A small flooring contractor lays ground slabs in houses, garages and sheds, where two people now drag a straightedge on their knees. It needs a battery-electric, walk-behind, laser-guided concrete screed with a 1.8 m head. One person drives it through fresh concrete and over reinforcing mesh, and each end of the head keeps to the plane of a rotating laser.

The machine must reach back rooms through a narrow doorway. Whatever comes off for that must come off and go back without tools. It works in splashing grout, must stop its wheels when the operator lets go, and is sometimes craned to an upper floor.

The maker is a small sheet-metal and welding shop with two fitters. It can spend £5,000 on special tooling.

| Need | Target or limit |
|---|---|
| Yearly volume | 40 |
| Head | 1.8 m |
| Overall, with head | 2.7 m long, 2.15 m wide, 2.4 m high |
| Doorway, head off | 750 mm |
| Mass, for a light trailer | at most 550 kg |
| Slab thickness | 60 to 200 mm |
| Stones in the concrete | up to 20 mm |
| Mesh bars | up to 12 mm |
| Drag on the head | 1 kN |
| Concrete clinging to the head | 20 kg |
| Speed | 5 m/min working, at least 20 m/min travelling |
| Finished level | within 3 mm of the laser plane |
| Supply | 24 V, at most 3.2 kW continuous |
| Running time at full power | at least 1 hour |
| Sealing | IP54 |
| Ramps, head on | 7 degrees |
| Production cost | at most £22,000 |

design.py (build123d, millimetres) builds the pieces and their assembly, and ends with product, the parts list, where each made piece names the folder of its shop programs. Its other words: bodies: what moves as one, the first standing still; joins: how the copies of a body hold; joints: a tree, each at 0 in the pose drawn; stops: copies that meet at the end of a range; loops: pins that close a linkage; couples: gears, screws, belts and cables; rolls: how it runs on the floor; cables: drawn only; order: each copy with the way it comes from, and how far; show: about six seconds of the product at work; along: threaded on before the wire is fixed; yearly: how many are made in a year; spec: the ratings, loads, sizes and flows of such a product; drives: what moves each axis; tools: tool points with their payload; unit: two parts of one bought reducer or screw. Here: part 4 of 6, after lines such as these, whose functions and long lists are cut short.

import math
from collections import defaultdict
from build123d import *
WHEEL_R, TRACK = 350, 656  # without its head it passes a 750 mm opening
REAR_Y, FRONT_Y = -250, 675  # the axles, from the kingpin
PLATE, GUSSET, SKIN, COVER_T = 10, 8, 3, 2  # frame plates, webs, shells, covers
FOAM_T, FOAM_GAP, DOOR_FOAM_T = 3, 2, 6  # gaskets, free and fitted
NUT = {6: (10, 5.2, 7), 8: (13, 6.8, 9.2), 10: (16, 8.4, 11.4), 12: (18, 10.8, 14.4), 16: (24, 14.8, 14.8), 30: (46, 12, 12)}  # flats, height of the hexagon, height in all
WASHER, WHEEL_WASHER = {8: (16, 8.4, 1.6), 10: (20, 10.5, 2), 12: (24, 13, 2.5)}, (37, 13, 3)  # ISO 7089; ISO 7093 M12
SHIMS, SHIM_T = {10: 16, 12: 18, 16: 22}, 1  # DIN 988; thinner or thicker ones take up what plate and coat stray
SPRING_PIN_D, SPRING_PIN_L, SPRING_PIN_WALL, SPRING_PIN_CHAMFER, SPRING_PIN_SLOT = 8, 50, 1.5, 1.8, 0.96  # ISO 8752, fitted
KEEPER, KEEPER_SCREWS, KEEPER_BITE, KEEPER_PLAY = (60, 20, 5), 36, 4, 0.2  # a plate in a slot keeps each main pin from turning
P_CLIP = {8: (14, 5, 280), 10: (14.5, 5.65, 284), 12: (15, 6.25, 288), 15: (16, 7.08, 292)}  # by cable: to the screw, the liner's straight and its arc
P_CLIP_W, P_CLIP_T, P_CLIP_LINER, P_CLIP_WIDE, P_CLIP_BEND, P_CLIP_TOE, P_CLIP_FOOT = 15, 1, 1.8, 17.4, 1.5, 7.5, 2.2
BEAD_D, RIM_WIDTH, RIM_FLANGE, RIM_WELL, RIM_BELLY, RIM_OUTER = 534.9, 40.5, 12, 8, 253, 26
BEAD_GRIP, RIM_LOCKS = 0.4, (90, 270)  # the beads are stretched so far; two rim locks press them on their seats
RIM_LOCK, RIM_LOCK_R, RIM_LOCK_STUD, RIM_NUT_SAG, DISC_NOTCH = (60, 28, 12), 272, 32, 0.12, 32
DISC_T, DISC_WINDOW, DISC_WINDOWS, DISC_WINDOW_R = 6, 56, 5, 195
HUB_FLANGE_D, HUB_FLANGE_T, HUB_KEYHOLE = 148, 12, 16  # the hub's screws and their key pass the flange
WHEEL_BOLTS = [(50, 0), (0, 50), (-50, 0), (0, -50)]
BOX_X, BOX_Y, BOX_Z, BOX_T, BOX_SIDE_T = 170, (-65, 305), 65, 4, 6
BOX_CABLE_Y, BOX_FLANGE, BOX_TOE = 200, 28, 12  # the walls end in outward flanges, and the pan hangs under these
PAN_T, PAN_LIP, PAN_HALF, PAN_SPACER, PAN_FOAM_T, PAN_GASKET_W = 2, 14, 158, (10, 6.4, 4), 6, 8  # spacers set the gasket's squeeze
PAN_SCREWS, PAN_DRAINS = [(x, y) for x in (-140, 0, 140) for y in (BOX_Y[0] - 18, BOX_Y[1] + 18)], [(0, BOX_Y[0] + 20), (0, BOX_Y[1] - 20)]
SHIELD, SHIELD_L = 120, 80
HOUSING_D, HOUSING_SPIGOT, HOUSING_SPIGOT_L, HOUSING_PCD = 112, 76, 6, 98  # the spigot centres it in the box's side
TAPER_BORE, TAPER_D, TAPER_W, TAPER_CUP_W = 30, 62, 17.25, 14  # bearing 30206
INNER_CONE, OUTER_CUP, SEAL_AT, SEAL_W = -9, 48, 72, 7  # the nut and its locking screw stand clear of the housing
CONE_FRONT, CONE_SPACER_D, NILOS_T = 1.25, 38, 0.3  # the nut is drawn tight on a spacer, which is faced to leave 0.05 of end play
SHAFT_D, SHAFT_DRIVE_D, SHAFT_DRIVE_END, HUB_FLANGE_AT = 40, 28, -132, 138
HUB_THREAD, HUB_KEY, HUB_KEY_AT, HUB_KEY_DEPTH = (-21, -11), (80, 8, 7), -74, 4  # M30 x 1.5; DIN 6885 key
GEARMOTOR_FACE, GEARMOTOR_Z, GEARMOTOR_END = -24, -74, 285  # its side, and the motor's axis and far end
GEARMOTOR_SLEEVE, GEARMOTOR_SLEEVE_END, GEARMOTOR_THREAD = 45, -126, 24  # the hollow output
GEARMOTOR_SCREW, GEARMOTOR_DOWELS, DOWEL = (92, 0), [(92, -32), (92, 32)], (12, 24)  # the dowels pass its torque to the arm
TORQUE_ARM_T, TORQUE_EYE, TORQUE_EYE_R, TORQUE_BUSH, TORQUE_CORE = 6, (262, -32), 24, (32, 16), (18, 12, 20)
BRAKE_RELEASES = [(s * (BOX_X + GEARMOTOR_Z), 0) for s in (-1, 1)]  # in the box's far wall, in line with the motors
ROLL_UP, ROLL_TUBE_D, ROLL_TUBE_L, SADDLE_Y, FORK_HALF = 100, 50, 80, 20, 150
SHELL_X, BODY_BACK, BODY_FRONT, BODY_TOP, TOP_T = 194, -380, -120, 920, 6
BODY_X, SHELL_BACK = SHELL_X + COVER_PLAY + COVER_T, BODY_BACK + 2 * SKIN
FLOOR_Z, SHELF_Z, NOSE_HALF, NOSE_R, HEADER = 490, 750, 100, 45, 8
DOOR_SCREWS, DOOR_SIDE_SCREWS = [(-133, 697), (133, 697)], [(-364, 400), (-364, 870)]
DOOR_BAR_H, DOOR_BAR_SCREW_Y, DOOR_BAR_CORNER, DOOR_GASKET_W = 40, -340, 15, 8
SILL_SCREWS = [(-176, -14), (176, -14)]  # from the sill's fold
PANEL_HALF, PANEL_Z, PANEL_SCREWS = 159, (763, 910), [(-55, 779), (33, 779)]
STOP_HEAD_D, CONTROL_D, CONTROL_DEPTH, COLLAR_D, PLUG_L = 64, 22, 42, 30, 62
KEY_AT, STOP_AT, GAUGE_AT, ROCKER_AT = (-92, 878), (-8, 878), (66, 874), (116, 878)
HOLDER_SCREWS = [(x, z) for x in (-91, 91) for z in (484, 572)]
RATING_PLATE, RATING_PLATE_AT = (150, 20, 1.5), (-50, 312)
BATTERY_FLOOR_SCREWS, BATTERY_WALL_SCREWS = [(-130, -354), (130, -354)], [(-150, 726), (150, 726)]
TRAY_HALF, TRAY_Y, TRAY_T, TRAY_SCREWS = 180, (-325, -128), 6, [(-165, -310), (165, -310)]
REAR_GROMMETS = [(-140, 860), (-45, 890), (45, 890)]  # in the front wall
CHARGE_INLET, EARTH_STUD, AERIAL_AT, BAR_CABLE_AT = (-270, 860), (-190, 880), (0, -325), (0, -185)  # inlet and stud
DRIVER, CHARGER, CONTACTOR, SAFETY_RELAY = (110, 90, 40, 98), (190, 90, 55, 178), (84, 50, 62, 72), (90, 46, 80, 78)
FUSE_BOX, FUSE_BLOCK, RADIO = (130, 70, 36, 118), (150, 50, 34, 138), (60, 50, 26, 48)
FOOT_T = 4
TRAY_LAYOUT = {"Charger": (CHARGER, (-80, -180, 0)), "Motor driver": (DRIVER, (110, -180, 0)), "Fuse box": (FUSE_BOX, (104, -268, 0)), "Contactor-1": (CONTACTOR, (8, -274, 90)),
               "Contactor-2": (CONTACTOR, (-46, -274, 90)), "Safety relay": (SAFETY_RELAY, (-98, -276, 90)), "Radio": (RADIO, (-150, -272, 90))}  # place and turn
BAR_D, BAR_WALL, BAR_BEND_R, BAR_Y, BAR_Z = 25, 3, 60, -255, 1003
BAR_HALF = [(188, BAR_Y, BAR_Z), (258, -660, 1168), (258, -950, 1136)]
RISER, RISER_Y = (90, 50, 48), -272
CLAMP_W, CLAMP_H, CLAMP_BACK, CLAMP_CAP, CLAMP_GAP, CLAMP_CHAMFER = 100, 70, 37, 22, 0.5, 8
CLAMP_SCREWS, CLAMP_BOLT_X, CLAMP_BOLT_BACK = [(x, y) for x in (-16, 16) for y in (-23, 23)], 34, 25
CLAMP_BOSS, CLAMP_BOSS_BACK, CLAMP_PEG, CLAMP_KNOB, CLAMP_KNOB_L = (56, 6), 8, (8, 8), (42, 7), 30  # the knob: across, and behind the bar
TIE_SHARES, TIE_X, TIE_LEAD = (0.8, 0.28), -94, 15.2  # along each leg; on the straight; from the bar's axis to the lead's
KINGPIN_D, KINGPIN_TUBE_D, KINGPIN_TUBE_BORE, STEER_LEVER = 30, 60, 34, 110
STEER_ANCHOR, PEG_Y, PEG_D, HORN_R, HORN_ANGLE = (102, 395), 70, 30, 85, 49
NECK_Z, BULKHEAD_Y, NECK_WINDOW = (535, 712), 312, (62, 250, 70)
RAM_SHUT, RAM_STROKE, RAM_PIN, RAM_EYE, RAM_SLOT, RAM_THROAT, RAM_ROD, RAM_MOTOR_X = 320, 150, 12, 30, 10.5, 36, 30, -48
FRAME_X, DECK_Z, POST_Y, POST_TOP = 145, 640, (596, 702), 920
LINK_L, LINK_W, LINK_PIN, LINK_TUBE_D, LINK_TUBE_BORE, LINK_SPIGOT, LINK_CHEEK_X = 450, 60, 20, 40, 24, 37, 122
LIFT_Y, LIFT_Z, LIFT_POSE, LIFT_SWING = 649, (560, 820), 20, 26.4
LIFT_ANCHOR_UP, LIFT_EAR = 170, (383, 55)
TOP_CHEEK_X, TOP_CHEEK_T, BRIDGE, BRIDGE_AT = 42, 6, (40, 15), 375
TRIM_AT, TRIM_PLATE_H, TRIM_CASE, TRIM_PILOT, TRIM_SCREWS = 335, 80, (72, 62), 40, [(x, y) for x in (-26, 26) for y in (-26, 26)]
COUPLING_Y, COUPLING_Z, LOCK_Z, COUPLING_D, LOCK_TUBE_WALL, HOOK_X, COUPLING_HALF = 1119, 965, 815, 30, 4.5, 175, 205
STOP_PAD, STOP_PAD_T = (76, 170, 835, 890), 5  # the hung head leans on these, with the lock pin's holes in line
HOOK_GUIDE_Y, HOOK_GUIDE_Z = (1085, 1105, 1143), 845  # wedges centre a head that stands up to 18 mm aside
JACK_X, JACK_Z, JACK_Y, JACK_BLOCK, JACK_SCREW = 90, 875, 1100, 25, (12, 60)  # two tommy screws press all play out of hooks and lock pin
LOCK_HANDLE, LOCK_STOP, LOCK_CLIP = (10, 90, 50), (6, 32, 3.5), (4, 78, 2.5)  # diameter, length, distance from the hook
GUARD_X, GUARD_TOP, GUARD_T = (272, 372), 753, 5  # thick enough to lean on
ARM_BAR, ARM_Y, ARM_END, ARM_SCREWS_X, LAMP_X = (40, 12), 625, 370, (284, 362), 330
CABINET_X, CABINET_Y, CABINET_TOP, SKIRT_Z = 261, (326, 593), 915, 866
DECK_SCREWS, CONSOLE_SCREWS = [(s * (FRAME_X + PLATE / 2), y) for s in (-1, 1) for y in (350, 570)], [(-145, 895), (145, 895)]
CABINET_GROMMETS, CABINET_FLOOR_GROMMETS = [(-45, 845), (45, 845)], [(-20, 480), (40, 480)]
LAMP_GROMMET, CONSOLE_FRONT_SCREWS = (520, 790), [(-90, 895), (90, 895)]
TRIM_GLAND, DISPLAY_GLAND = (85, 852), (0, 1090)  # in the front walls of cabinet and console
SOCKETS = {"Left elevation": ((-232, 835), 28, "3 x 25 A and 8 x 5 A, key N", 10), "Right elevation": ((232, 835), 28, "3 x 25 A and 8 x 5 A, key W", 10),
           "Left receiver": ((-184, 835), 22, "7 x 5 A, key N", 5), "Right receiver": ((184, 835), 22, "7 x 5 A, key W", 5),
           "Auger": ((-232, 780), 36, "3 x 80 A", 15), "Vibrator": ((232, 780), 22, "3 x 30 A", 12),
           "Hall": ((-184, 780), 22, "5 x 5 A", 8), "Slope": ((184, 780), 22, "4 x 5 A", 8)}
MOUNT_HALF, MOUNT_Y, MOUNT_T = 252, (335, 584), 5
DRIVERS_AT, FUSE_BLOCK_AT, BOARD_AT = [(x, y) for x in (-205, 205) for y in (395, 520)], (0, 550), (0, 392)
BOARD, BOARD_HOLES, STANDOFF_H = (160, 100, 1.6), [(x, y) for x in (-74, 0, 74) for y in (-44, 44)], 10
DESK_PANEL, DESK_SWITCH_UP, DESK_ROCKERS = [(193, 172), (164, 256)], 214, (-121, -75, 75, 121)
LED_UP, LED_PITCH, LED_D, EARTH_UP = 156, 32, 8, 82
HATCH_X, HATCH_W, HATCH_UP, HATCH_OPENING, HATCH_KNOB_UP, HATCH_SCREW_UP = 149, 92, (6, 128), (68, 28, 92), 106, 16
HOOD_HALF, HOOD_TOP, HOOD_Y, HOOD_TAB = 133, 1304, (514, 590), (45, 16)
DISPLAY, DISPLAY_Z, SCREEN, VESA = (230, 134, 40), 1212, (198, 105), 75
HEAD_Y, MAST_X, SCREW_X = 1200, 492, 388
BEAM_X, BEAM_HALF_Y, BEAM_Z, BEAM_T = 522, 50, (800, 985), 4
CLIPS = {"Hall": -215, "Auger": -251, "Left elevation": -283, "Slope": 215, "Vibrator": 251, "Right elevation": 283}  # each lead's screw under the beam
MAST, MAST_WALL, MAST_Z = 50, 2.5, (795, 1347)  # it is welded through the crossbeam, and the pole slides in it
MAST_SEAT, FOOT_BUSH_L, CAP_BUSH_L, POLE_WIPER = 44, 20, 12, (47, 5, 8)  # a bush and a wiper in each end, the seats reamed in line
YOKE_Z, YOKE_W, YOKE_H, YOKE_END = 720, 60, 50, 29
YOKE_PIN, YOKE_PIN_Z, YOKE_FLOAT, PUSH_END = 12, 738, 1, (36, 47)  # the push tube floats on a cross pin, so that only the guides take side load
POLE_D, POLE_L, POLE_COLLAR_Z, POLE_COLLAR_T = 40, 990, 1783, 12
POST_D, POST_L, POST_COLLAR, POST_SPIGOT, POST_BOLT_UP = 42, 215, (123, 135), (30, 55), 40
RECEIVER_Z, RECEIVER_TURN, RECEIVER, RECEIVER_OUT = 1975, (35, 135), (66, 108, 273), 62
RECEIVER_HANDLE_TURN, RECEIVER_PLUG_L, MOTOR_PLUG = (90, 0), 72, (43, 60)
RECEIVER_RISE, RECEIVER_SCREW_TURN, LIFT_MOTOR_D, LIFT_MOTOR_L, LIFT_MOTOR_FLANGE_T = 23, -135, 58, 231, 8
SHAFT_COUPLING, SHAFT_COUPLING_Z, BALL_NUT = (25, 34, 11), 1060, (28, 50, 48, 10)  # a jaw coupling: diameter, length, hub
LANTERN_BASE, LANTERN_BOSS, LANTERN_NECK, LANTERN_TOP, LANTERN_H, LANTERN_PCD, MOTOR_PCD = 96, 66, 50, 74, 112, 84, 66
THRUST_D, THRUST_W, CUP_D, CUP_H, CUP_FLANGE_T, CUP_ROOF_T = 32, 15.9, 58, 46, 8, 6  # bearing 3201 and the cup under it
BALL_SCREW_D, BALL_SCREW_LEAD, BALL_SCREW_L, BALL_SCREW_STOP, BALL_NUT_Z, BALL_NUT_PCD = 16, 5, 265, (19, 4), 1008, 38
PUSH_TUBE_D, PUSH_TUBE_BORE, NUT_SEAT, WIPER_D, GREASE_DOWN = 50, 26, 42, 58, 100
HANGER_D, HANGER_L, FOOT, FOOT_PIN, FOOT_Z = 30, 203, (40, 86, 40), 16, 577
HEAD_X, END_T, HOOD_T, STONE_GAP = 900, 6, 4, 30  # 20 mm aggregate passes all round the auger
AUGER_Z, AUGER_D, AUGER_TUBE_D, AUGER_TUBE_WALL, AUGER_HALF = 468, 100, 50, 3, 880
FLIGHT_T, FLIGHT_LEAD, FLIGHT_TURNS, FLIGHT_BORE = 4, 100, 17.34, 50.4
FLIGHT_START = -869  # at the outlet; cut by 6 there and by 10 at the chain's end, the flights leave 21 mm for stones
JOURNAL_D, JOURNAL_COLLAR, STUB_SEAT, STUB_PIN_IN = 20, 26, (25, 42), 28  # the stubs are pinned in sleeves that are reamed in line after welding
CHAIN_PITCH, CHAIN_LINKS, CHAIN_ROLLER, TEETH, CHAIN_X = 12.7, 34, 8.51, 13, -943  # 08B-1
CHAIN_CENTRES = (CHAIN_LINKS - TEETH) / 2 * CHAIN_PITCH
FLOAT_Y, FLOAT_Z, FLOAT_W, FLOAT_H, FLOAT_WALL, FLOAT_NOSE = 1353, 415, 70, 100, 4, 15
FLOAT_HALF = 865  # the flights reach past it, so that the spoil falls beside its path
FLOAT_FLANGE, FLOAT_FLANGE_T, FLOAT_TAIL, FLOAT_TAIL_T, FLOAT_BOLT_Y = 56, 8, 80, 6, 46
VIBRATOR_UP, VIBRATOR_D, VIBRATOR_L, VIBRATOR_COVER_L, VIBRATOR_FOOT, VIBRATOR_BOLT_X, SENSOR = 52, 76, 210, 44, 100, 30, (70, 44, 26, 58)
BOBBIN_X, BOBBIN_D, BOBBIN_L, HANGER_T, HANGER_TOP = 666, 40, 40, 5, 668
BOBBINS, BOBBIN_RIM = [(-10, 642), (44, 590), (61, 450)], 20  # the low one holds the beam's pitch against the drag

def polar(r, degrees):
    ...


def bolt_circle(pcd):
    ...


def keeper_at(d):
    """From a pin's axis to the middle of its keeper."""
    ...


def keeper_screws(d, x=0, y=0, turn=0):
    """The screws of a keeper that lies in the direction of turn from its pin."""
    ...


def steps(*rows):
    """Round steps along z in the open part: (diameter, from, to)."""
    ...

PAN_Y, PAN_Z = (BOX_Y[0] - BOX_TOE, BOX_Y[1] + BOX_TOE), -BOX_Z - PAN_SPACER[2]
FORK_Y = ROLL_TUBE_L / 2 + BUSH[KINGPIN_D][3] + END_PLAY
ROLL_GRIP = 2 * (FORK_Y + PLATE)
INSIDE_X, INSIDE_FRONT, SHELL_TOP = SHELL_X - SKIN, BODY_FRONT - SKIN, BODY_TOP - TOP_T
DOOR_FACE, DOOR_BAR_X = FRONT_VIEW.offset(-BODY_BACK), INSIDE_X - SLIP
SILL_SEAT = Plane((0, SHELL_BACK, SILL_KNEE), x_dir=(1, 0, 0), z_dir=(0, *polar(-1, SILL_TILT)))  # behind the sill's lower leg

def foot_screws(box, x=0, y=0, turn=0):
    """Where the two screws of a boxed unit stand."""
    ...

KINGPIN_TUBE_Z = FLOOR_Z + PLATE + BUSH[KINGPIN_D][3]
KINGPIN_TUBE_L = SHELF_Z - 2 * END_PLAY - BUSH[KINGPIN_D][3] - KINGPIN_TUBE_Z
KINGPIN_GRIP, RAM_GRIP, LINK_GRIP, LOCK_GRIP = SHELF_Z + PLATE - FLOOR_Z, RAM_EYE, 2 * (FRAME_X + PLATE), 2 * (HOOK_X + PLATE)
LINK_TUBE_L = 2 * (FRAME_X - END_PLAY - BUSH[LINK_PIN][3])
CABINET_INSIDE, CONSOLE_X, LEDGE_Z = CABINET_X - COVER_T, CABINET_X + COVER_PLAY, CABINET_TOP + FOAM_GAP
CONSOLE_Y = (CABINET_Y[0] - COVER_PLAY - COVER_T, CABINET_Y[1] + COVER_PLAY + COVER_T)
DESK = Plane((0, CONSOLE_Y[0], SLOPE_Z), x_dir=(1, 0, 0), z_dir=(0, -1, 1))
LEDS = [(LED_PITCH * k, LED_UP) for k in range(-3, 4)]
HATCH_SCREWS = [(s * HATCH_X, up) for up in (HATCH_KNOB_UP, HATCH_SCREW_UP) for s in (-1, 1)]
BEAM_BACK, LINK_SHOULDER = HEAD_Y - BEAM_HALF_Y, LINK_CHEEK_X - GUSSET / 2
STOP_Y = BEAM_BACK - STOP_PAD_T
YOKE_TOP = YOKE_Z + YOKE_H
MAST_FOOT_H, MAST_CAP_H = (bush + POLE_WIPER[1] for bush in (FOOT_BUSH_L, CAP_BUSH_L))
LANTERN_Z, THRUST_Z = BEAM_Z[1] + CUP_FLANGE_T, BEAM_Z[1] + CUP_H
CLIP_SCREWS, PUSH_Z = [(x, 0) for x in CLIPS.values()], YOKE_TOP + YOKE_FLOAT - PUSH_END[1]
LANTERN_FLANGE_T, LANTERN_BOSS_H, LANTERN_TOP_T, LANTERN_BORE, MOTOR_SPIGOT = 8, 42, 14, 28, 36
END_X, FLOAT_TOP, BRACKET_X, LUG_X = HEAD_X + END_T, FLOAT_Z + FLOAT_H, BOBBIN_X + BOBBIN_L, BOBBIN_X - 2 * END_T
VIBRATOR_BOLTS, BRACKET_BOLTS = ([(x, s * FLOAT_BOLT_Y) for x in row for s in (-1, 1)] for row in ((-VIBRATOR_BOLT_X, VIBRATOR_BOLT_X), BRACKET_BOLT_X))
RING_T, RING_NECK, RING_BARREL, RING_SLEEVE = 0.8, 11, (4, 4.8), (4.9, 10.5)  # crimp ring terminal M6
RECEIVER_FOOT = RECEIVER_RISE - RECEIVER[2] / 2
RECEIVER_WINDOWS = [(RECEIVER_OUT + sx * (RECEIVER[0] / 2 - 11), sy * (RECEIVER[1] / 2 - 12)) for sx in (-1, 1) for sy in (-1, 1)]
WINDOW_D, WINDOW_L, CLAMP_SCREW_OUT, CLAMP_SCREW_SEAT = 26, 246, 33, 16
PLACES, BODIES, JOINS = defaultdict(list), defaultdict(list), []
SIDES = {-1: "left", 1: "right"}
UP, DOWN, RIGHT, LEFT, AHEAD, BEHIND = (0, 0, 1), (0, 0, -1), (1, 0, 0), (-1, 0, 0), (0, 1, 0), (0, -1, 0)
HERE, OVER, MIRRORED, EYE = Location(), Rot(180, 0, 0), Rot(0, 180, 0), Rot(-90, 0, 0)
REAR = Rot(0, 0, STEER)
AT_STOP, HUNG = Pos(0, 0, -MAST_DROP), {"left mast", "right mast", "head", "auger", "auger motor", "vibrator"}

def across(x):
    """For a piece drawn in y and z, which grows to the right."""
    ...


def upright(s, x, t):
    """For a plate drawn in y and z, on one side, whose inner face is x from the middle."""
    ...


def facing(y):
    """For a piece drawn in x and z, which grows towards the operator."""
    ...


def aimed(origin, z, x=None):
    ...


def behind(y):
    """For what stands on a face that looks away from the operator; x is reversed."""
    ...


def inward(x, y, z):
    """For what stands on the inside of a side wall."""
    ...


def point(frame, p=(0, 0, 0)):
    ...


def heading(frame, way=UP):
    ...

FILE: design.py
class Bench:
    """A sub-assembly: the frame that its sizes hold in, the body that it moves with, and its steps."""

    def __init__(self, body, frame=HERE, steps=None):
        self.body, self.frame, self.steps = body, frame, [] if steps is None else steps

    def within(self, frame=HERE, body=None):
        return Bench(body or self.body, self.frame * frame, self.steps)

    def copy(self, piece, place=HERE, body=None, **joins):
        PLACES[piece].append((AT_STOP if (body or self.body) in HUNG else HERE) * self.frame * place)
        name = f"{piece}-{len(PLACES[piece])}"
        BODIES[body or self.body].append(name)
        for kind, others in joins.items():
            JOINS.extend([name, other, kind] for other in ([others] if isinstance(others, str) else others))
        return name

    def step(self, copies, way, travel=300):
        """way: where it comes from, or a list of moves from its place outward."""
        move = {"path": [heading(self.frame, m) for m in way]} if isinstance(way, list) else {"from": heading(self.frame, way), "travel": travel}
        self.steps.append({"put": copies, **move})
        return copies

    def put(self, piece, place=HERE, way=None, travel=300, **words):
        return self.step([self.copy(piece, place, **words)], way or heading(place), travel)[0]

    def row(self, piece, frame, points, way=None, travel=100, **words):
        """Screws, nuts and the like, all from one side."""
        return self.step([self.copy(piece, frame * Pos(*p), **words) for p in points], way or heading(frame), travel)

    def unit(self, parts, place=HERE, way=None, travel=300):
        """The parts of a bought unit, each with its body."""
        return self.step([self.copy(piece, place, body) for piece, body in parts.items()], way or heading(place), travel)

    def fit(self, name, bench, way, travel=500, **words):
        self.steps.append({"group": name, "steps": bench.steps})
        self.step(["@" + name], way, travel)
        self.steps[-1].update(words)

    def aside(self, frame=HERE, body=None):
        return Bench(body or self.body, self.frame * frame)

    def clinch(self, sheet, face, points):
        """Clinch nuts into a sheet's far face, before it is welded."""
        self.row("Clinch nut", face, points, travel=20, press=sheet)

    def bushes(self, d, host, place, length):
        for end in (place, place * OVER):
            self.put(f"Bush {d}", end * Pos(0, 0, length / 2), travel=60, press=host)

    def pin(self, piece, d, place, grip, travel=60, shim=0):
        pin = self.put(piece, place, travel=travel)
        for end in (place, place * OVER):
            if shim:
                self.put(f"Shim {d}", end * Pos(0, 0, grip / 2), travel=20)
            self.put(f"Circlip {d}", end * Pos(0, 0, grip / 2 + shim + 0.05), travel=20, snap=pin)

    def kept_pin(self, piece, d, place, grip):
        """Its keeper lies along the x of its place."""
        self.put(piece, place, travel=grip + 30)
        self.put("Pin keeper", place * Pos(keeper_at(d), 0, grip / 2), [heading(place, (KEEPER_BITE + 0.5, 0, 0)), heading(place, (0, 0, 60))])
        self.row("Cap screw M6x12", place * Pos(0, 0, grip / 2 + KEEPER[2]), keeper_screws(d))

    def nuts(self, d, face, points):
        """Washers and lock nuts on a face."""
        self.row(f"Washer M{d}", face, points, travel=30)
        self.row(f"Lock nut M{d}", face * Pos(0, 0, WASHER[d][2]), points, travel=30)

    def bolted(self, d, length, face, points, grip):
        """Through bolts, with a washer under head and nut."""
        self.row(f"Washer M{d}", face, points, travel=30)
        self.row(f"Bolt M{d}x{length}", face * Pos(0, 0, WASHER[d][2]), points, travel=length + 10)
        self.nuts(d, face * Pos(0, 0, -grip) * OVER, [(x, -y) for x, y in points])

    def boxed(self, piece, size, place):
        self.put(piece, place)
        self.row("Cap screw M4x8", place * Pos(0, 0, FOOT_T), foot_screws(size))

    def control(self, parts, place, t, nut="Panel nut"):
        self.unit(dict.fromkeys(parts), place, travel=100)
        self.put(nut, place * Pos(0, 0, -t) * OVER, travel=50)


def hub_frame(s):
    return aimed((s * BOX_X, 0, 0), (s, 0, 0), AHEAD)


def weld_axle(bench):
    box, sides = bench.put("Axle box"), []
    bench.clinch(box, Pos(0, 0, BOX_T - BOX_Z), PAN_SCREWS)
    for s in SIDES:
        side = bench.aside()
        sides.append(side.put("Axle side", upright(s, BOX_X - BOX_SIDE_T, BOX_SIDE_T), weld=box))
        side.row("Weld nut", hub_frame(s) * Pos(0, 0, -BOX_SIDE_T) * OVER, bolt_circle(HOUSING_PCD), travel=20, weld=sides[-1])
        bench.fit(f"{bench.body} {SIDES[s]} side", side, (s, 0, 0), 100)
        bench.put("Grout shield", hub_frame(s), weld=sides[-1])
    return box, sides


def gear_motor(drive, s, wheel):
    """With its torque arm, whose eye lies low on both sides."""
    case, _ = drive.unit({"Wheel gearmotor": None, "Wheel gearmotor output": wheel})
    pad, eye = Pos(0, 0, GEARMOTOR_FACE + TORQUE_ARM_T), Pos(TORQUE_EYE[0], s * TORQUE_EYE[1], -BOX_SIDE_T - TORQUE_CORE[2])
    drive.row("Dowel 12x24", pad * Pos(0, 0, -DOWEL[1]), GEARMOTOR_DOWELS, travel=30, press=case)
    arm = drive.aside()
    plate = arm.put("Torque arm", pad * (Pos(0, 0, -TORQUE_ARM_T) if s > 0 else OVER))
    arm.step([arm.copy("Torque bush", eye * Pos(0, 0, (TORQUE_CORE[2] - TORQUE_BUSH[1]) / 2), press=plate), arm.copy("Torque bush core", eye)], UP, 40)
    arm.put("Bolt M12x45", eye * OVER, travel=60)
    drive.fit(f"{wheel} torque arm", arm, UP, 40)
    drive.put("Cap screw M8x20", pad * Pos(*GEARMOTOR_SCREW), travel=40)


def hub_cartridge(hub, wheel):
    housing = hub.put("Hub housing")

    def bearing(seat):
        hub.step([hub.copy("Bearing cup", seat, press=housing), hub.copy("Bearing cone", seat, wheel)], heading(seat), 150)

    bearing(Pos(0, 0, OUTER_CUP))
    hub.put("Hub seal", Pos(0, 0, SEAL_AT), press=housing)
    hub.put("Shield cover", Pos(0, 0, SHIELD_L))
    stub = hub.aside(body=wheel)
    shaft = stub.put("Hub shaft")
    stub.put("Hub flange", Pos(0, 0, HUB_FLANGE_AT), weld=shaft)
    hub.fit(f"{wheel} shaft", stub, UP, 230)
    hub.put("Cone spacer", Pos(0, 0, INNER_CONE + TAPER_W - CONE_FRONT), DOWN, body=wheel)
    bearing(Pos(0, 0, INNER_CONE + TAPER_W) * OVER)
    hub.put("Nilos ring", Pos(0, 0, INNER_CONE), DOWN, body=wheel)
    hub.put("Bearing nut", Pos(0, 0, INNER_CONE - NILOS_T) * OVER, body=wheel)
    hub.put("Hub key", aimed((SHAFT_DRIVE_D / 2 - 0.01 - HUB_KEY_DEPTH, 0, HUB_KEY_AT), RIGHT, UP), body=wheel)
    return shaft


def fit_drives(axle, box, wheels):
    axle.put("Axle grommet", Pos(0, BOX_CABLE_Y, BOX_Z), travel=40, snap=box)
    axle.row("Release grommet", behind(BOX_Y[1]), BRAKE_RELEASES, travel=40, snap=box)
    for s, wheel in wheels.items():
        side = axle.within(hub_frame(s))
        drive, hub = side.aside(), side.aside()
        gear_motor(drive, s, wheel)
        axle.fit(f"{wheel} drive", drive, [(-27 * s, 0, 0), (0, 0, -150)])
        shaft = hub_cartridge(hub, wheel)
        axle.fit(f"{wheel} hub", hub, (s, 0, 0), 230)
        side.row("Cap screw M8x100", Pos(0, 0, SHIELD_L + COVER_T), bolt_circle(HOUSING_PCD), travel=200)
        side.put(f"Circlip {SHAFT_DRIVE_D}", Pos(0, 0, GEARMOTOR_SLEEVE_END - 0.15) * OVER, [(0, 0, -10), (0, -100 * s, 0)], body=wheel, snap=shaft)
        side.nuts(12, HERE, [(TORQUE_EYE[0], s * TORQUE_EYE[1])])
    pan = axle.aside()
    pan.put("Pan gasket", Pos(0, 0, PAN_Z), glue=pan.put("Belly pan"))
    pan.row("Pan spacer", Pos(0, 0, PAN_Z), PAN_SCREWS, travel=20)
    axle.fit(f"{axle.body} pan", pan, DOWN, 100)
    axle.row("Button screw M6x16", Pos(0, 0, PAN_Z - PAN_T) * MIRRORED, PAN_SCREWS, travel=40)


def fit_wheels(axle, wheels):
    disc_z, tyres = HUB_FLANGE_AT + HUB_FLANGE_T, {}
    for s, body in wheels.items():
        hub = axle.within(hub_frame(s), body)
        wheel, middle = hub.aside(), Pos(0, 0, TRACK / 2 - BOX_X)
        rim = wheel.put("Rim", middle)
        wheel.put("Wheel disc", Pos(0, 0, disc_z), DOWN, weld=rim)
        spokes = [middle * Rot(0, 0, angle) * aimed((0, 0, 0), LEFT, AHEAD) for angle in RIM_LOCKS]
        for spoke in spokes:
            wheel.put("Rim lock", spoke * Pos(0, 0, -RIM_LOCK_R), heading(spoke, DOWN), 60)
        tyres[body] = wheel.put("Tyre", middle, press=rim)  # levered over the rim
        for spoke in spokes:
            wheel.put("Lock nut M8", spoke * Pos(0, 0, RIM_NUT_SAG - RIM_BELLY), [heading(spoke, (0, 0, 14)), (0, 0, 60)])
        hub.fit(body, wheel, UP, 200)
        hub.row("Wheel washer", Pos(0, 0, disc_z + DISC_T), WHEEL_BOLTS)
        hub.row("Bolt M12x25", Pos(0, 0, disc_z + DISC_T + WHEEL_WASHER[2]), WHEEL_BOLTS)
    return tyres


def ram_frames(anchor, eye, pin_axis):
    """The frames of an actuator's case and rod, and the length between its pins."""
    way = Vector(eye) - Vector(anchor)
    case = aimed(anchor, way, Vector(pin_axis).cross(way))
    return case, case * Pos(0, 0, way.length), way.length


def fit_actuator(bench, name, case, rod, away):
    bench.step([bench.copy("Actuator", case, f"{name} actuator"), bench.copy("Actuator rod", rod, f"{name} rod")], [heading(case, (0, 0, 60)), away])
    bench.pin("Actuator pin", RAM_PIN, case * EYE, RAM_GRIP)


REAR_AXLE, FRONT_AXLE = Pos(0, REAR_Y, WHEEL_R), Pos(0, FRONT_Y, WHEEL_R) * Rot(0, 0, 180)
REAR_WHEELS = {s: f"rear {side} wheel" for s, side in SIDES.items()}
FRONT_WHEELS = {-s: f"front {side} wheel" for s, side in SIDES.items()}
ROLL_Z, RAM_Z = WHEEL_R + ROLL_UP, FLOOR_Z + PLATE / 2
LOWER_ARM, TOP_LINK = (aimed((0, LIFT_Y, z), RIGHT, (0, *polar(1, LIFT_POSE))) for z in LIFT_Z)
TRIM = aimed((TRIM_AT, 0, 0), RIGHT, DOWN)  # the pitch actuator, in the top link
STEER_CASE, STEER_ROD, STEER_SPAN = ram_frames((*STEER_ANCHOR, RAM_Z), point(REAR, (STEER_LEVER, 0, RAM_Z)), UP)
LIFT_CASE, LIFT_ROD, LIFT_SPAN = ram_frames((0, LIFT_Y, LIFT_Z[0] + LIFT_ANCHOR_UP), point(LOWER_ARM, (*LIFT_EAR, 0)), LEFT)
GRIPS = {s: aimed((s * BAR_HALF[-1][0], *BAR_HALF[-1][1:]), Vector(BAR_HALF[-1]) - Vector(BAR_HALF[-2]), RIGHT) for s in SIDES}
RECEIVERS = {s: Pos(s * MAST_X, HEAD_Y, RECEIVER_Z) * Rot(0, 0, turn) for s, turn in zip(SIDES, RECEIVER_TURN)}
CABINET_FACE, EARTH = behind(CABINET_Y[1]), inward(-INSIDE_X, *EARTH_STUD) * Rot(0, 0, 180)
TRAY_TOP, MOUNT_TOP = SHELF_Z + PLATE + TRAY_T, DECK_Z + COVER_T + MOUNT_T
PANEL_NUTS = {CONTROL_D: "Panel nut", 28: "Panel nut 28", 36: "Panel nut 36"}


def ties(s):
    """Along one half of the handlebar, from the grip inward, which is their z; the lead lies under the bar."""
    inner, outer = (Vector(s * x, y, z) for x, y, z in BAR_HALF[:2])
    on_leg = [aimed(inner + (outer - inner) * share, inner - outer, Vector(UP).cross(inner - outer)) for share in TIE_SHARES]
    return on_leg + [aimed((TIE_X, BAR_Y, BAR_Z), RIGHT, AHEAD)] * (s < 0)

def front_frame(frame):
    box, _ = weld_axle(frame.within(FRONT_AXLE))
    sides = {s: frame.put("Frame side", upright(s, FRAME_X, PLATE), UP, weld=box) for s in SIDES}
    cross = frame.put("Cross plate", facing(POST_Y[0]), UP, weld=list(sides.values()))
    bulkhead = frame.put("Bulkhead", facing(BULKHEAD_Y), weld=list(sides.values()))
    neck = frame.aside()
    middle = Pos(0, 0, KINGPIN_TUBE_Z + KINGPIN_TUBE_L / 2)
    tube = neck.put("Kingpin tube", middle)
    web = neck.put("Neck web", across(-GUSSET / 2), AHEAD, weld=[tube, bulkhead])
    plates = [neck.put("Neck plate", Pos(0, 0, z), way, weld=[tube, web, bulkhead]) for z, way in zip(NECK_Z, (DOWN, UP))]
    neck.put("Steering peg", Pos(0, PEG_Y, NECK_Z[1] + GUSSET), weld=plates[1])
    neck.put("Lifting lug", across(0), UP, weld=plates[1])
    frame.fit("neck", neck, BEHIND)
    frame.put("Actuator tab", Pos(*STEER_ANCHOR, RAM_Z) * Rot(0, 0, 180), UP, weld=sides[1])
    frame.put("Actuator tab", across(0) * Pos(LIFT_Y, LIFT_Z[0] + LIFT_ANCHOR_UP), AHEAD, weld=cross)
    for s in SIDES:
        frame.put("Mudguard arm", Pos(0, ARM_Y, GUARD_TOP - GUARD_T) * Rot(0, 0, 90 - 90 * s), (s, 0, 0), weld=sides[s])
    frame.bushes(KINGPIN_D, tube, middle, KINGPIN_TUBE_L)
    fit_drives(frame.within(FRONT_AXLE), box, FRONT_WHEELS)


def rear_axle(axle):
    box, sides = weld_axle(axle)
    pivot, saddle = facing(0) * Pos(0, ROLL_UP), axle.aside()
    tube = saddle.put("Roll tube", pivot)
    for end in (pivot, pivot * MIRRORED):
        saddle.put("Roll saddle", end * Pos(0, 0, SADDLE_Y), weld=[tube, box, *sides])
    axle.fit("saddle", saddle, UP)
    axle.bushes(KINGPIN_D, tube, pivot, ROLL_TUBE_L)
    fit_drives(axle, box, REAR_WHEELS)


def rear_body(body):
    shell = body.put("Rear shell")
    for s in SIDES:
        for y, z in DOOR_SIDE_SCREWS:
            body.clinch(shell, inward(s * INSIDE_X, y, z), [(0, 0)])
    body.put("Earth stud", EARTH, travel=60, weld=shell)
    floor = body.put("Rear floor", Pos(0, 0, FLOOR_Z), [(0, 0, -30), (0, 400, 0)], weld=shell)
    body.put("Rear shelf", Pos(0, 0, SHELF_Z), BEHIND, 500, weld=shell)
    header = body.put("Door header", weld=shell)
    top = body.put("Rear top", Pos(0, 0, SHELL_TOP), weld=[shell, header])
    body.put("Riser", Pos(0, RISER_Y, BODY_TOP), weld=top)
    for y in (REAR_Y - FORK_Y, REAR_Y + FORK_Y + PLATE):
        body.put("Roll fork", facing(y) * Pos(0, ROLL_Z), DOWN, weld=floor)
    body.put("Sill bar", SILL_SEAT.location, weld=shell)

    tray = body.aside(Pos(0, 0, TRAY_TOP))
    tray.put("Power tray", Pos(0, 0, -TRAY_T))
    for name, (size, (x, y, turn)) in TRAY_LAYOUT.items():
        tray.boxed(name.partition("-")[0], size, Pos(x, y) * Rot(0, 0, turn))
    body.row("Body grommet", behind(BODY_FRONT), [(-x, z) for x, z in REAR_GROMMETS], travel=40, snap=shell)
    for s in SIDES:
        body.row("Sealing washer", aimed((s * SHELL_X, 0, 0), (s, 0, 0), AHEAD), [(y, s * z) for y, z in DOOR_SIDE_SCREWS], travel=20, glue=shell)
    body.put("Top grommet", Pos(*BAR_CABLE_AT, BODY_TOP), travel=40, snap=top)
    body.unit({"Ring terminal": None, "Ring terminal sleeve": None}, EARTH * Pos(0, 0, 1), [(40, 0, 0), (0, -300, 0)])
    body.put("Lock nut M6", EARTH * Pos(0, 0, 1 + RING_T), [(40, 0, 0), (0, -300, 0)])
    body.fit("power tray", tray, BEHIND)
    body.row("Bolt M6x16", Pos(0, 0, SHELF_Z) * MIRRORED, TRAY_SCREWS, [(0, 0, -60), (0, -120, 0)])
    body.control(["Charge inlet"], aimed((-SHELL_X, *CHARGE_INLET), LEFT), SKIN)
    body.put("Aerial", Pos(*AERIAL_AT, BODY_TOP))
    body.put("Battery", way=BEHIND)
    body.row("Cap screw M8x20", Pos(0, 0, FLOOR_Z) * MIRRORED, BATTERY_FLOOR_SCREWS)
    body.row("Cap screw M8x16", behind(BODY_FRONT), BATTERY_WALL_SCREWS)

    axle = body.aside(REAR_AXLE, "rear axle")
    rear_axle(axle)
    body.fit("rear axle", axle, DOWN, 300)
    body.kept_pin("Roll pin", KINGPIN_D, aimed((0, REAR_Y, ROLL_Z), BEHIND, UP), ROLL_GRIP)


def close_rear_body(body):
    brace, bar_z = body.aside(), DOOR_SCREWS[0][1]
    strap = brace.put("Door bar")
    brace.clinch(strap, behind(BODY_BACK + COVER_T + SKIN), DOOR_SCREWS)
    for s in SIDES:
        brace.clinch(strap, inward(s * (DOOR_BAR_X - SKIN), DOOR_BAR_SCREW_Y, bar_z), [(0, 0)])
    body.fit("door bar", brace, BEHIND)
    sill = body.put("Sill", way=BEHIND)
    body.row("Button screw M6x10", SILL_SEAT.offset(SKIN).location, SILL_SCREWS)
    body.put("Rating plate", facing(SHELL_BACK - SKIN) * Pos(*RATING_PLATE_AT), glue=sill)
    door, face, t = body.aside(), facing(BODY_BACK - COVER_T), 2 * COVER_T
    leaf = door.put("Door")
    door.clinch(leaf, behind(BODY_BACK + COVER_T), [(-x, z) for x, z in HOLDER_SCREWS + PANEL_SCREWS])
    door.put("Door gasket", facing(BODY_BACK + COVER_T), AHEAD, glue=leaf)
    door.put("Switch panel", facing(BODY_BACK))
    door.row("Button screw M6x10", face, PANEL_SCREWS)
    door.control(["Key switch"], face * Pos(*KEY_AT), t)
    door.control(["Stop switch", "Stop head"], face * Pos(*STOP_AT), t)
    door.control(["Battery gauge"], face * Pos(*GAUGE_AT), t, "Gauge nut")
    door.put("Red rocker", face * Pos(*ROCKER_AT), snap=leaf)
    door.put("Cable holder", Pos(0, BODY_BACK, 0), BEHIND)
    door.row("Button screw M6x10", facing(BODY_BACK - SKIN), HOLDER_SCREWS)
    for s in SIDES:
        body.put("Button screw M6x12", aimed((s * SHELL_X, DOOR_BAR_SCREW_Y, bar_z), (s, 0, 0)))
    body.fit("door", door, BEHIND)
    body.row("Bolt M6x10", facing(BODY_BACK), DOOR_SCREWS)
    for s in SIDES:
        body.row("Button screw M6x12", aimed((s * BODY_X, 0, 0), (s, 0, 0), AHEAD), [(y, s * z) for y, z in DOOR_SIDE_SCREWS])

    bar = body.aside()
    tube = bar.put("Handlebar")
    for s, end in GRIPS.items():
        controls = bar.within(end)
        if s < 0:
            JOINS.append([controls.unit({"Button box": None, "Keypad": None})[0], tube, "clamp"])
        JOINS.append([controls.unit(dict.fromkeys([f"{SIDES[s].title()} switch pod", f"{SIDES[s].title()} drive lever", "Thumb rocker" if s < 0 else "Presence lever"]))[0], tube, "clamp"])
        controls.put("Grip", press=tube)
    saddle, cap = aimed((0, BAR_Y, BAR_Z), AHEAD, LEFT), aimed((0, BAR_Y, BAR_Z), BEHIND, RIGHT)
    clamp = body.put("Bar block", saddle, UP)
    body.row("Cap screw M10x90", Pos(0, BAR_Y - CLAMP_BOLT_BACK, BAR_Z + CLAMP_H / 2), [(s * CLAMP_BOLT_X, 0) for s in SIDES], travel=150)
    body.fit("handlebar", bar, [(0, 20, 0), (0, 0, 250)])
    body.put("Bar cap", cap, AHEAD, 100)
    body.row("Cap screw M10x40", cap * Pos(0, 0, -CLAMP_CAP) * OVER, CLAMP_SCREWS)
    body.put("Clamp boss", Pos(0, BAR_Y - CLAMP_BOSS_BACK, BAR_Z + CLAMP_H / 2), travel=40, press=clamp)
    knob_x, knob_back = CLAMP_KNOB  # its tip keeps the bar's angle while the cap is slack
    body.put("Clamp knob", Pos(knob_x, BAR_Y - knob_back, BAR_Z + math.sqrt((BAR_D / 2) ** 2 - (knob_back - 3) ** 2) + CLAMP_KNOB_L), travel=60)
    body.steps.append({"put": [body.copy("Cable tie", place, tie=tube) for s in SIDES for place in ties(s)], "in_place": "tied"})


def lower_arm(link):
    ends = [Pos(x, 0, 0) for x in (0, LINK_L)]
    spine = link.put("Link spine")
    tubes = [link.put("Link tube", end, weld=spine) for end in ends]
    for s in SIDES:
        link.put("Link cheek", Pos(0, 0, s * LINK_CHEEK_X), (0, 0, s), weld=tubes)
    for tube, end in zip(tubes, ends):
        link.bushes(LINK_PIN, tube, end, LINK_TUBE_L)


def top_link_half(half, cheek, bridge, length):
    tube = half.put("Link tube")
    cheeks = [half.put(cheek, side * Pos(0, 0, TOP_CHEEK_X), weld=tube) for side in (HERE, OVER)]
    half.put(bridge, aimed((length, 0, 0), RIGHT, UP), weld=cheeks)
    half.bushes(LINK_PIN, tube, HERE, LINK_TUBE_L)


def top_link(link):
    end, t = "top link end", BRIDGE[1]
    top_link_half(link, "Long top cheek", "Actuator plate", TRIM_AT)
    link.step([link.copy("Pitch actuator", TRIM), link.copy("Pitch actuator rod", TRIM * Pos(0, 0, BRIDGE_AT - TRIM_AT), end)], [(-80, 0, 0), (0, 120, 0)])
    link.row("Cap screw M8x25", TRIM * Pos(0, 0, PLATE), TRIM_SCREWS, travel=40)
    half = link.aside(Pos(LINK_L, 0, 0) * Rot(0, 0, 180), end)
    top_link_half(half, "Short top cheek", "Link bridge", LINK_L - BRIDGE_AT - t)
    link.fit(end, half, RIGHT, 80)
    link.put("Nut M16", aimed((BRIDGE_AT + t, 0, 0), RIGHT, UP), [(22, 0, 0), (0, 80, 0)], body=end)


def lift(frame):
    fit_actuator(frame, "lift", LIFT_CASE, LIFT_ROD, (0, 300, 0))
    for body, build, place, way in (("lower arm", lower_arm, LOWER_ARM, [(0, 0, -60), (0, 300, 0)]), ("top link", top_link, TOP_LINK, UP)):
        link = frame.aside(place, body)
        build(link)
        frame.fit(body, link, way)
        frame.kept_pin("Link pin", LINK_PIN, aimed(point(place), RIGHT, BEHIND), LINK_GRIP)
    frame.within(body="lower arm").pin("Actuator pin", RAM_PIN, LIFT_ROD * EYE, RAM_GRIP)
    carrier = frame.aside(body="carrier")
    cheek = carrier.put("Carrier cheek", across(-FRAME_X - PLATE))
    bars = [carrier.put(piece, across(0) * Pos(COUPLING_Y, z), travel=400, weld=cheek) for piece, z in (("Coupling bar", COUPLING_Z), ("Lock tube", LOCK_Z))]
    for side, plate in zip((MIRRORED, HERE), (cheek, carrier.put("Carrier cheek", across(FRAME_X), weld=bars))):
        carrier.put("Hook guide", Pos(0, 0, HOOK_GUIDE_Z) * side, heading(side, RIGHT), 100, weld=plate)
        carrier.put("Jack block", Pos(0, JACK_Y, JACK_Z) * side, BEHIND, 100, weld=plate)
    for s in SIDES:
        carrier.put("Bar plug", aimed((s * COUPLING_HALF, COUPLING_Y, COUPLING_Z), (s, 0, 0)), travel=30, press=bars[0])
    carrier.row("Tommy screw", facing(STOP_Y - JACK_SCREW[1]), [(s * JACK_X, JACK_Z) for s in SIDES])
    frame.fit("carrier", carrier, AHEAD)
    for place in (LOWER_ARM, TOP_LINK):
        frame.within(body="carrier").kept_pin("Link pin", LINK_PIN, aimed(point(place, (LINK_L, 0, 0)), RIGHT, BEHIND), LINK_GRIP)


def cabinet(frame):
    case = frame.aside()
    shell = case.put("Cabinet shell")
    case.clinch(shell, behind(CABINET_Y[0] + COVER_T), CONSOLE_SCREWS)
    tray = case.aside()
    floor = tray.put("Cabinet floor", weld=shell)
    tray.clinch(floor, facing(CABINET_Y[1] - COVER_T), CONSOLE_FRONT_SCREWS)
    case.fit("cabinet floor", tray, AHEAD)
    for s in SIDES:
        case.put("Single grommet", aimed((s * CABINET_X, *LAMP_GROMMET), (s, 0, 0)), travel=40, snap=shell)
    case.row("Cabinet grommet", facing(CABINET_Y[0]), CABINET_GROMMETS, travel=40, snap=shell)
    case.row("Cabinet grommet", Pos(0, 0, DECK_Z + COVER_T), CABINET_FLOOR_GROMMETS, travel=40, snap=floor)
    plate = case.aside(Pos(0, 0, MOUNT_TOP))
    plate.put("Mounting plate", Pos(0, 0, -MOUNT_T))
    for at in DRIVERS_AT:
        plate.boxed("Motor driver", DRIVER, Pos(*at) * Rot(0, 0, 90))
    plate.boxed("Fuse block", FUSE_BLOCK, Pos(*FUSE_BLOCK_AT))
    plate.row("Spacer", Pos(*BOARD_AT), BOARD_HOLES)
    plate.put("Controller board", Pos(*BOARD_AT, STANDOFF_H))
    plate.row("Cap screw M3x16", Pos(*BOARD_AT, STANDOFF_H + BOARD[2]), BOARD_HOLES)
    case.fit("mounting plate", plate, UP)
    for name, ((x, z), size, _, _) in SOCKETS.items():
        case.control([f"{name} socket"], CABINET_FACE * Pos(-x, z), COVER_T, PANEL_NUTS[size])
    case.control(["Power gland"], CABINET_FACE * Pos(-TRIM_GLAND[0], TRIM_GLAND[1]), COVER_T, "Gland nut")
    case.row("Sealing washer", facing(CABINET_Y[0]), CONSOLE_SCREWS, travel=20, glue=shell)
    case.row("Sealing washer", CABINET_FACE, CONSOLE_FRONT_SCREWS, travel=20, glue=floor)
    frame.fit("cabinet", case, [(0, -4, 0), (0, 0, 400)])
    frame.row("Cap screw M5x16", Pos(0, 0, MOUNT_TOP), DECK_SCREWS, travel=300)  # set in sealant

    desk, back = frame.aside(), HOOD_Y[1]
    console = desk.put("Console")
    desk.clinch(console, DESK.location * Pos(0, 0, -COVER_T) * MIRRORED, HATCH_SCREWS)
    cheeks = [desk.put(f"{side.title()} console cheek", way=(s, 0, 0), weld=console) for s, side in SIDES.items()]
    ledge = desk.put("Console ledge", Pos(0, 0, LEDGE_Z), DOWN, weld=[console, *cheeks])
    hood = desk.put("Display hood", weld=console)
    desk.put("Display back", facing(back), AHEAD, weld=[hood, console])
    desk.put("Display rim", facing(HOOD_Y[0]), weld=[hood, console])
    desk.control(["Signal gland"], behind(CONSOLE_Y[1]) * Pos(*DISPLAY_GLAND), COVER_T, "Gland nut")
    desk.put("Console gasket", Pos(0, 0, LEDGE_Z), DOWN, glue=ledge)
    desk.put("Desk panel", DESK.location, glue=console)  # its adhesive back seals round the switches
    face = DESK.location * Pos(0, DESK_SWITCH_UP, COVER_T)
    desk.control(["Key switch"], face, 2 * COVER_T)
    for x, rocker in zip(DESK_ROCKERS, ("Lens rocker", "Rocker", "Red rocker", "Lens rocker")):
        desk.put(rocker, face * Pos(x, 0), snap=console)
    for s in SIDES:  # the hatches give a hand's way to the fuses and plugs
        hatch = desk.aside(DESK.location * Pos(s * HATCH_X, 0, FOAM_GAP))
        hatch.put("Hatch gasket", way=DOWN, glue=hatch.put("Hatch"))
        desk.fit(f"{SIDES[s]} hatch", hatch, heading(DESK.location), 60)
    for screw, points in (("Hatch knob", HATCH_SCREWS[:2]), ("Button screw M6x12", HATCH_SCREWS[2:])):
        desk.row(screw, DESK.location * Pos(0, 0, FOAM_GAP + COVER_T), points)
    desk.row("Indicator", DESK.location, LEDS)
    desk.row("Indicator nut", DESK.location * Pos(0, 0, -COVER_T) * MIRRORED, LEDS, travel=30)
    desk.put("Button screw M6x10", DESK.location * Pos(0, EARTH_UP))
    desk.put("Lock nut M6", DESK.location * Pos(0, EARTH_UP, -COVER_T) * OVER, travel=30)
    screen = facing(back) * Pos(0, DISPLAY_Z)
    desk.unit({"Display": None, "Screen": None}, screen)
    desk.row("Cap screw M4x8", screen * Pos(0, 0, -COVER_T) * OVER, bolt_circle(VESA * math.sqrt(2)))
    frame.fit("console", desk, UP)
    frame.row("Button screw M6x12", facing(CONSOLE_Y[0]), CONSOLE_SCREWS)
    frame.row("Button screw M6x12", behind(CONSOLE_Y[1]), CONSOLE_FRONT_SCREWS)


def mudguards(frame):
    for s, side in SIDES.items():
        frame.put(f"{side.title()} mudguard")
        frame.row("Button screw M6x16", Pos(0, 0, GUARD_TOP), [(s * x, ARM_Y) for x in ARM_SCREWS_X])
        lamp = Pos(s * LAMP_X, ARM_Y, GUARD_TOP)
        frame.unit({"Lamp": None, "Lamp lens": None}, lamp)
        frame.put("Button screw M6x16", lamp * Pos(0, 0, SKIN))


def weld_mast(beam, s, channel, top):
    mast, ends = beam.aside(), {"foot": Pos(0, 0, MAST_Z[0] + MAST_FOOT_H) * OVER, "cap": Pos(0, 0, MAST_Z[1] - MAST_CAP_H)}
    tube = mast.put("Mast", Pos(0, 0, MAST_Z[0] + MAST_FOOT_H), weld=top)
    seats = {"foot": mast.put("Mast foot", ends["foot"], weld=[tube, channel]), "cap": mast.put("Mast cap", ends["cap"], weld=tube)}
    beam.fit(f"{SIDES[s]} guide", mast, UP, 250)
    for (end, place), bush in zip(ends.items(), (FOOT_BUSH_L, CAP_BUSH_L)):
        beam.put(f"{end.title()} bush", place, travel=40, press=seats[end])
        beam.put("Pole wiper", place * Pos(0, 0, bush), travel=40, press=seats[end])


def elevation(beam, channel, s):
    side = SIDES[s]
    mast, rotor = f"{side} mast", f"{side} screw"
    guide, drive = beam.within(Pos(s * MAST_X, HEAD_Y, 0)), beam.within(Pos(s * SCREW_X, HEAD_Y, 0))
    drive.put("Wiper", Pos(0, 0, BEAM_Z[0]) * OVER, travel=40, snap=channel)

    spindle, thrust, lantern = drive.aside(), Pos(0, 0, THRUST_Z), Pos(0, 0, LANTERN_Z)
    push_tube = spindle.put("Push tube", Pos(0, 0, PUSH_Z), body=mast)
    spindle.put("Tube plug", Pos(0, 0, PUSH_Z) * OVER, travel=30, body=mast, press=push_tube)  # keeps grout from the screw
    screw, _ = spindle.step([spindle.copy("Ball screw", thrust, rotor), spindle.copy("Ball nut", Pos(0, 0, BALL_NUT_Z), mast)], UP)
    spindle.row("Cap screw M5x20", Pos(0, 0, BALL_NUT_Z + BALL_NUT[3]), bolt_circle(BALL_NUT_PCD), body=mast)
    cup = spindle.aside()
    cup.put("Mast stop", Pos(0, 0, THRUST_Z - CUP_ROOF_T), DOWN, 100, press=cup.put("Thrust cup", Pos(0, 0, BEAM_Z[1])))
    spindle.fit(f"{side} thrust cup", cup, UP, 300)
    spindle.unit({"Thrust bearing outer ring": None, "Thrust bearing inner ring": rotor}, thrust)
    spindle.put("Spindle nut", thrust * Pos(0, 0, THRUST_W), body=rotor)
    coupling = Pos(0, 0, SHAFT_COUPLING_Z)  # each hub is clamped in the open, and the motor plugs in
    JOINS.append([spindle.unit({"Screw hub": rotor, "Coupling spider": rotor}, coupling)[0], screw, "clamp"])
    spindle.put("Motor lantern", lantern)
    drive.fit(f"{side} spindle", spindle, UP)
    drive.row("Cap screw M6x25", lantern * Pos(0, 0, LANTERN_FLANGE_T), bolt_circle(LANTERN_PCD), travel=150)
    top = lantern * Pos(0, 0, LANTERN_H)
    motor = drive.aside()
    _, shaft = motor.unit({"Elevation motor": None, "Elevation motor shaft": rotor}, top)
    motor.put("Motor hub", coupling * Pos(0, 0, SHAFT_COUPLING[1]) * Rot(0, 0, 90) * OVER, travel=40, body=rotor, clamp=shaft)
    drive.fit(f"{side} elevation motor", motor, UP, 100)
    drive.row("Cap screw M4x16", top * Pos(0, 0, LIFT_MOTOR_FLANGE_T), bolt_circle(MOTOR_PCD), travel=300)

    column = guide.aside(body=mast)
    column.put("Pole plug", Pos(0, 0, POLE_COLLAR_Z), press=column.put("Pole", Pos(0, 0, YOKE_TOP)))
    guide.fit(f"{side} pole", column, UP, 750)
    drive.put("Yoke", Pos(0, 0, YOKE_Z) * Rot(0, 0, 90 - 90 * s), DOWN, body=mast)
    drive.within(body=mast).pin("Yoke pin", YOKE_PIN, Pos(0, 0, YOKE_PIN_Z) * EYE, YOKE_W, 90, SHIM_T)
    hanger = guide.aside(body=mast)
    foot = hanger.put("Hanger foot", Pos(0, 0, FOOT_Z) * Rot(0, 0, 90 + 90 * s))
    hanger.put("Hanger", Pos(0, 0, FOOT_Z + FOOT[2] / 2), weld=foot)
    for k in (1, 0):  # the one clamps the yoke to the pole, and the other locks it
        hanger.put("Hanger nut", Pos(0, 0, YOKE_Z - k * NUT[HANGER_D][2]) * OVER, UP)
    guide.fit(f"{side} hanger", hanger, DOWN, 150)


def receiver(frame, s):
    mast = frame.within(Pos(s * MAST_X, HEAD_Y, 0), f"{SIDES[s]} mast")
    top = POLE_COLLAR_Z + POLE_COLLAR_T
    post = mast.put("Receiver post", Pos(0, 0, top))
    mast.put("Cap screw M8x55", aimed((POST_D / 2, 0, top + POST_BOLT_UP), RIGHT))
    mast.put("Lock nut M8", aimed((-POST_D / 2, 0, top + POST_BOLT_UP), LEFT))
    unit, handle = frame.within(RECEIVERS[s], mast.body), Rot(0, 0, RECEIVER_SCREW_TURN) * Pos(0, -CLAMP_SCREW_OUT, 0) * Rot(RECEIVER_HANDLE_TURN[s > 0], 0, 0)
    unit.step([unit.copy("Receiver", clamp=post), unit.copy("Receiver screw", handle),
               unit.copy("Receiver plug", Pos(RECEIVER_OUT, 0, RECEIVER_FOOT)), *[unit.copy("Receiver window", Pos(x, y, RECEIVER_RISE)) for x, y in RECEIVER_WINDOWS]], UP)


def clip_at(name):
    """Where a head lead passes under the crossbeam: inside its screw, so that its loop hangs between the tyres."""
    return CLIPS[name] - math.copysign(P_CLIP[SOCKETS[name][3]][0], CLIPS[name])


def crossbeam(frame):
    beam = frame.aside(body="carrier")
    box = beam.within(Pos(0, HEAD_Y, 0))
    channel = box.put("Crossbeam")
    box.clinch(channel, Pos(0, 0, BEAM_Z[0] + BEAM_T), CLIP_SCREWS)
    lid = box.aside()
    top = lid.put("Crossbeam top", weld=channel)
    lid.clinch(top, Pos(0, 0, BEAM_Z[1] - BEAM_T) * OVER, [(s * SCREW_X + x, y) for s in SIDES for x, y in bolt_circle(LANTERN_PCD)])
    box.fit("crossbeam top", lid, UP)
    front = box.put("Crossbeam front", facing(BEAM_HALF_Y), AHEAD, weld=[channel, top])
    for s in SIDES:
        box.put("Crossbeam end", upright(s, BEAM_X, SKIN), (s, 0, 0), weld=[channel, top, front])
        beam.put("Hook", upright(s, HOOK_X, PLATE), UP, weld=[channel, top])
        weld_mast(box.within(Pos(s * MAST_X, 0, 0)), s, channel, top)
    for side in (MIRRORED, HERE):
        beam.put("Stop pad", facing(BEAM_BACK - STOP_PAD_T / 2) * side, BEHIND, 100, weld=channel)
    box.row("Blind grommet", behind(BEAM_HALF_Y), [(s * SCREW_X, BEAM_Z[1] - GREASE_DOWN) for s in SIDES], travel=40, snap=front)
    for s in SIDES:
        elevation(beam, channel, s)
    for name, x in CLIPS.items():
        d = SOCKETS[name][3]
        box.unit({f"Clip band {d}": None, f"Clip liner {d}": None}, aimed((clip_at(name), 0, BEAM_Z[0]), DOWN, (x, 0, 0)), travel=60)
    box.row("Button screw M6x12", Pos(0, 0, BEAM_Z[0] - P_CLIP_FOOT) * OVER, CLIP_SCREWS)
    frame.fit("crossbeam", beam, [(0, 0, 36), (0, 300, 0)])

    carrier, axis = frame.within(body="carrier"), aimed((0, COUPLING_Y, LOCK_Z), RIGHT, AHEAD)
    lock = carrier.aside(axis)
    pin = lock.put("Lock pin")
    for d, length, out in (LOCK_STOP, LOCK_HANDLE):
        lock.put(f"Dowel {d}x{length}", aimed((0, -length / 2, -LOCK_GRIP / 2 - out), AHEAD), travel=length, press=pin)
    carrier.fit("lock pin", lock, LEFT)
    carrier.put("R-clip", aimed((LOCK_GRIP / 2 + LOCK_CLIP[2], COUPLING_Y, LOCK_Z), RIGHT, DOWN), [(0, 0, 50), (60, 0, 0)], snap=pin)


AUGER = aimed((0, HEAD_Y, AUGER_Z), LEFT, UP)  # its z points to the chain
AUGER_MOTOR = AUGER * Pos(CHAIN_CENTRES, 0, HEAD_X)
AUGER_SWING = 6  # its drive end goes in first
SPROCKET_TURNS = 90, 90 - 180 / TEETH  # a tooth gap under each roller

def auger(shaft):
    """The pins let a worn tube with its flights be changed on the old stubs."""
    tube = shaft.put("Auger tube")
    for turn in (0, 180):
        shaft.steps.append({"put": [shaft.copy("Auger flight", Rot(0, 0, turn) * Pos(0, 0, FLIGHT_START), weld=tube)], "from": heading(shaft.frame),
                            "travel": 2 * AUGER_HALF + 30, "lead": FLIGHT_LEAD, "at": point(AT_STOP * shaft.frame)})
    for stub, end in (("Drive stub", HERE), ("Idle stub", OVER)):
        seat = end * Pos(0, 0, AUGER_HALF) * Rot(0, 0, SPROCKET_TURNS[0])
        shaft.put("Auger sleeve", seat, weld=tube)
        shaft.put("Spring pin", seat * Pos(0, 0, -STUB_PIN_IN) * EYE * Pos(0, 0, SPRING_PIN_L / 2) * Rot(0, 0, 90), travel=80, press=shaft.put(stub, seat))


def vibrating_beam(beam):
    profile = beam.put("Vibrating beam", Pos(0, 0, FLOAT_Z))
    for s in SIDES:
        beam.put("Beam cap", upright(s, FLOAT_HALF - SKIN, SKIN) * Pos(0, FLOAT_Z), (s, 0, 0), weld=profile)
    axis = across(0) * Pos(0, FLOAT_TOP + VIBRATOR_UP)
    beam.step([beam.copy("Vibrator", Pos(0, 0, FLOAT_TOP)), beam.copy("Vibrator rotor", axis, "vibrator"), *[beam.copy("Vibrator cover", end) for end in (axis, axis * OVER)]], UP)
    beam.bolted(8, 35, Pos(0, 0, FLOAT_TOP + PLATE), VIBRATOR_BOLTS, PLATE + FLOAT_FLANGE_T)
    for s, side in SIDES.items():
        bracket, seat = beam.aside(), Rot(0, 0, 90 - 90 * s) * Pos(0, 0, FLOAT_TOP)
        foot = bracket.put("Bracket foot", seat)
        plate = bracket.put("Beam bracket", upright(s, BRACKET_X, HANGER_T), AHEAD, weld=foot)
        bracket.put("Beam gusset", seat * facing(0) * Pos(BRACKET_X + HANGER_T, HANGER_T), (s, 0, 1), weld=[plate, foot])
        beam.fit(f"{side} bracket", bracket, AHEAD)
        beam.bolted(8, 30, seat * Pos(0, 0, HANGER_T), BRACKET_BOLTS, HANGER_T + FLOAT_FLANGE_T)
        for y, z in BOBBINS:
            beam.put("Bobbin", aimed((s * BRACKET_X, y, z), (-s, 0, 0)), travel=60)
            beam.put("Cap screw M8x16", aimed((s * (BRACKET_X + HANGER_T), y, z), (s, 0, 0)), travel=40)
        beam.put("Bobbin arm", upright(s, BOBBIN_X - END_T, END_T), AHEAD)
        for y, z in BOBBINS:
            beam.put("Cap screw M8x16", aimed((s * (BOBBIN_X - END_T), y, z), (-s, 0, 0)), travel=40)
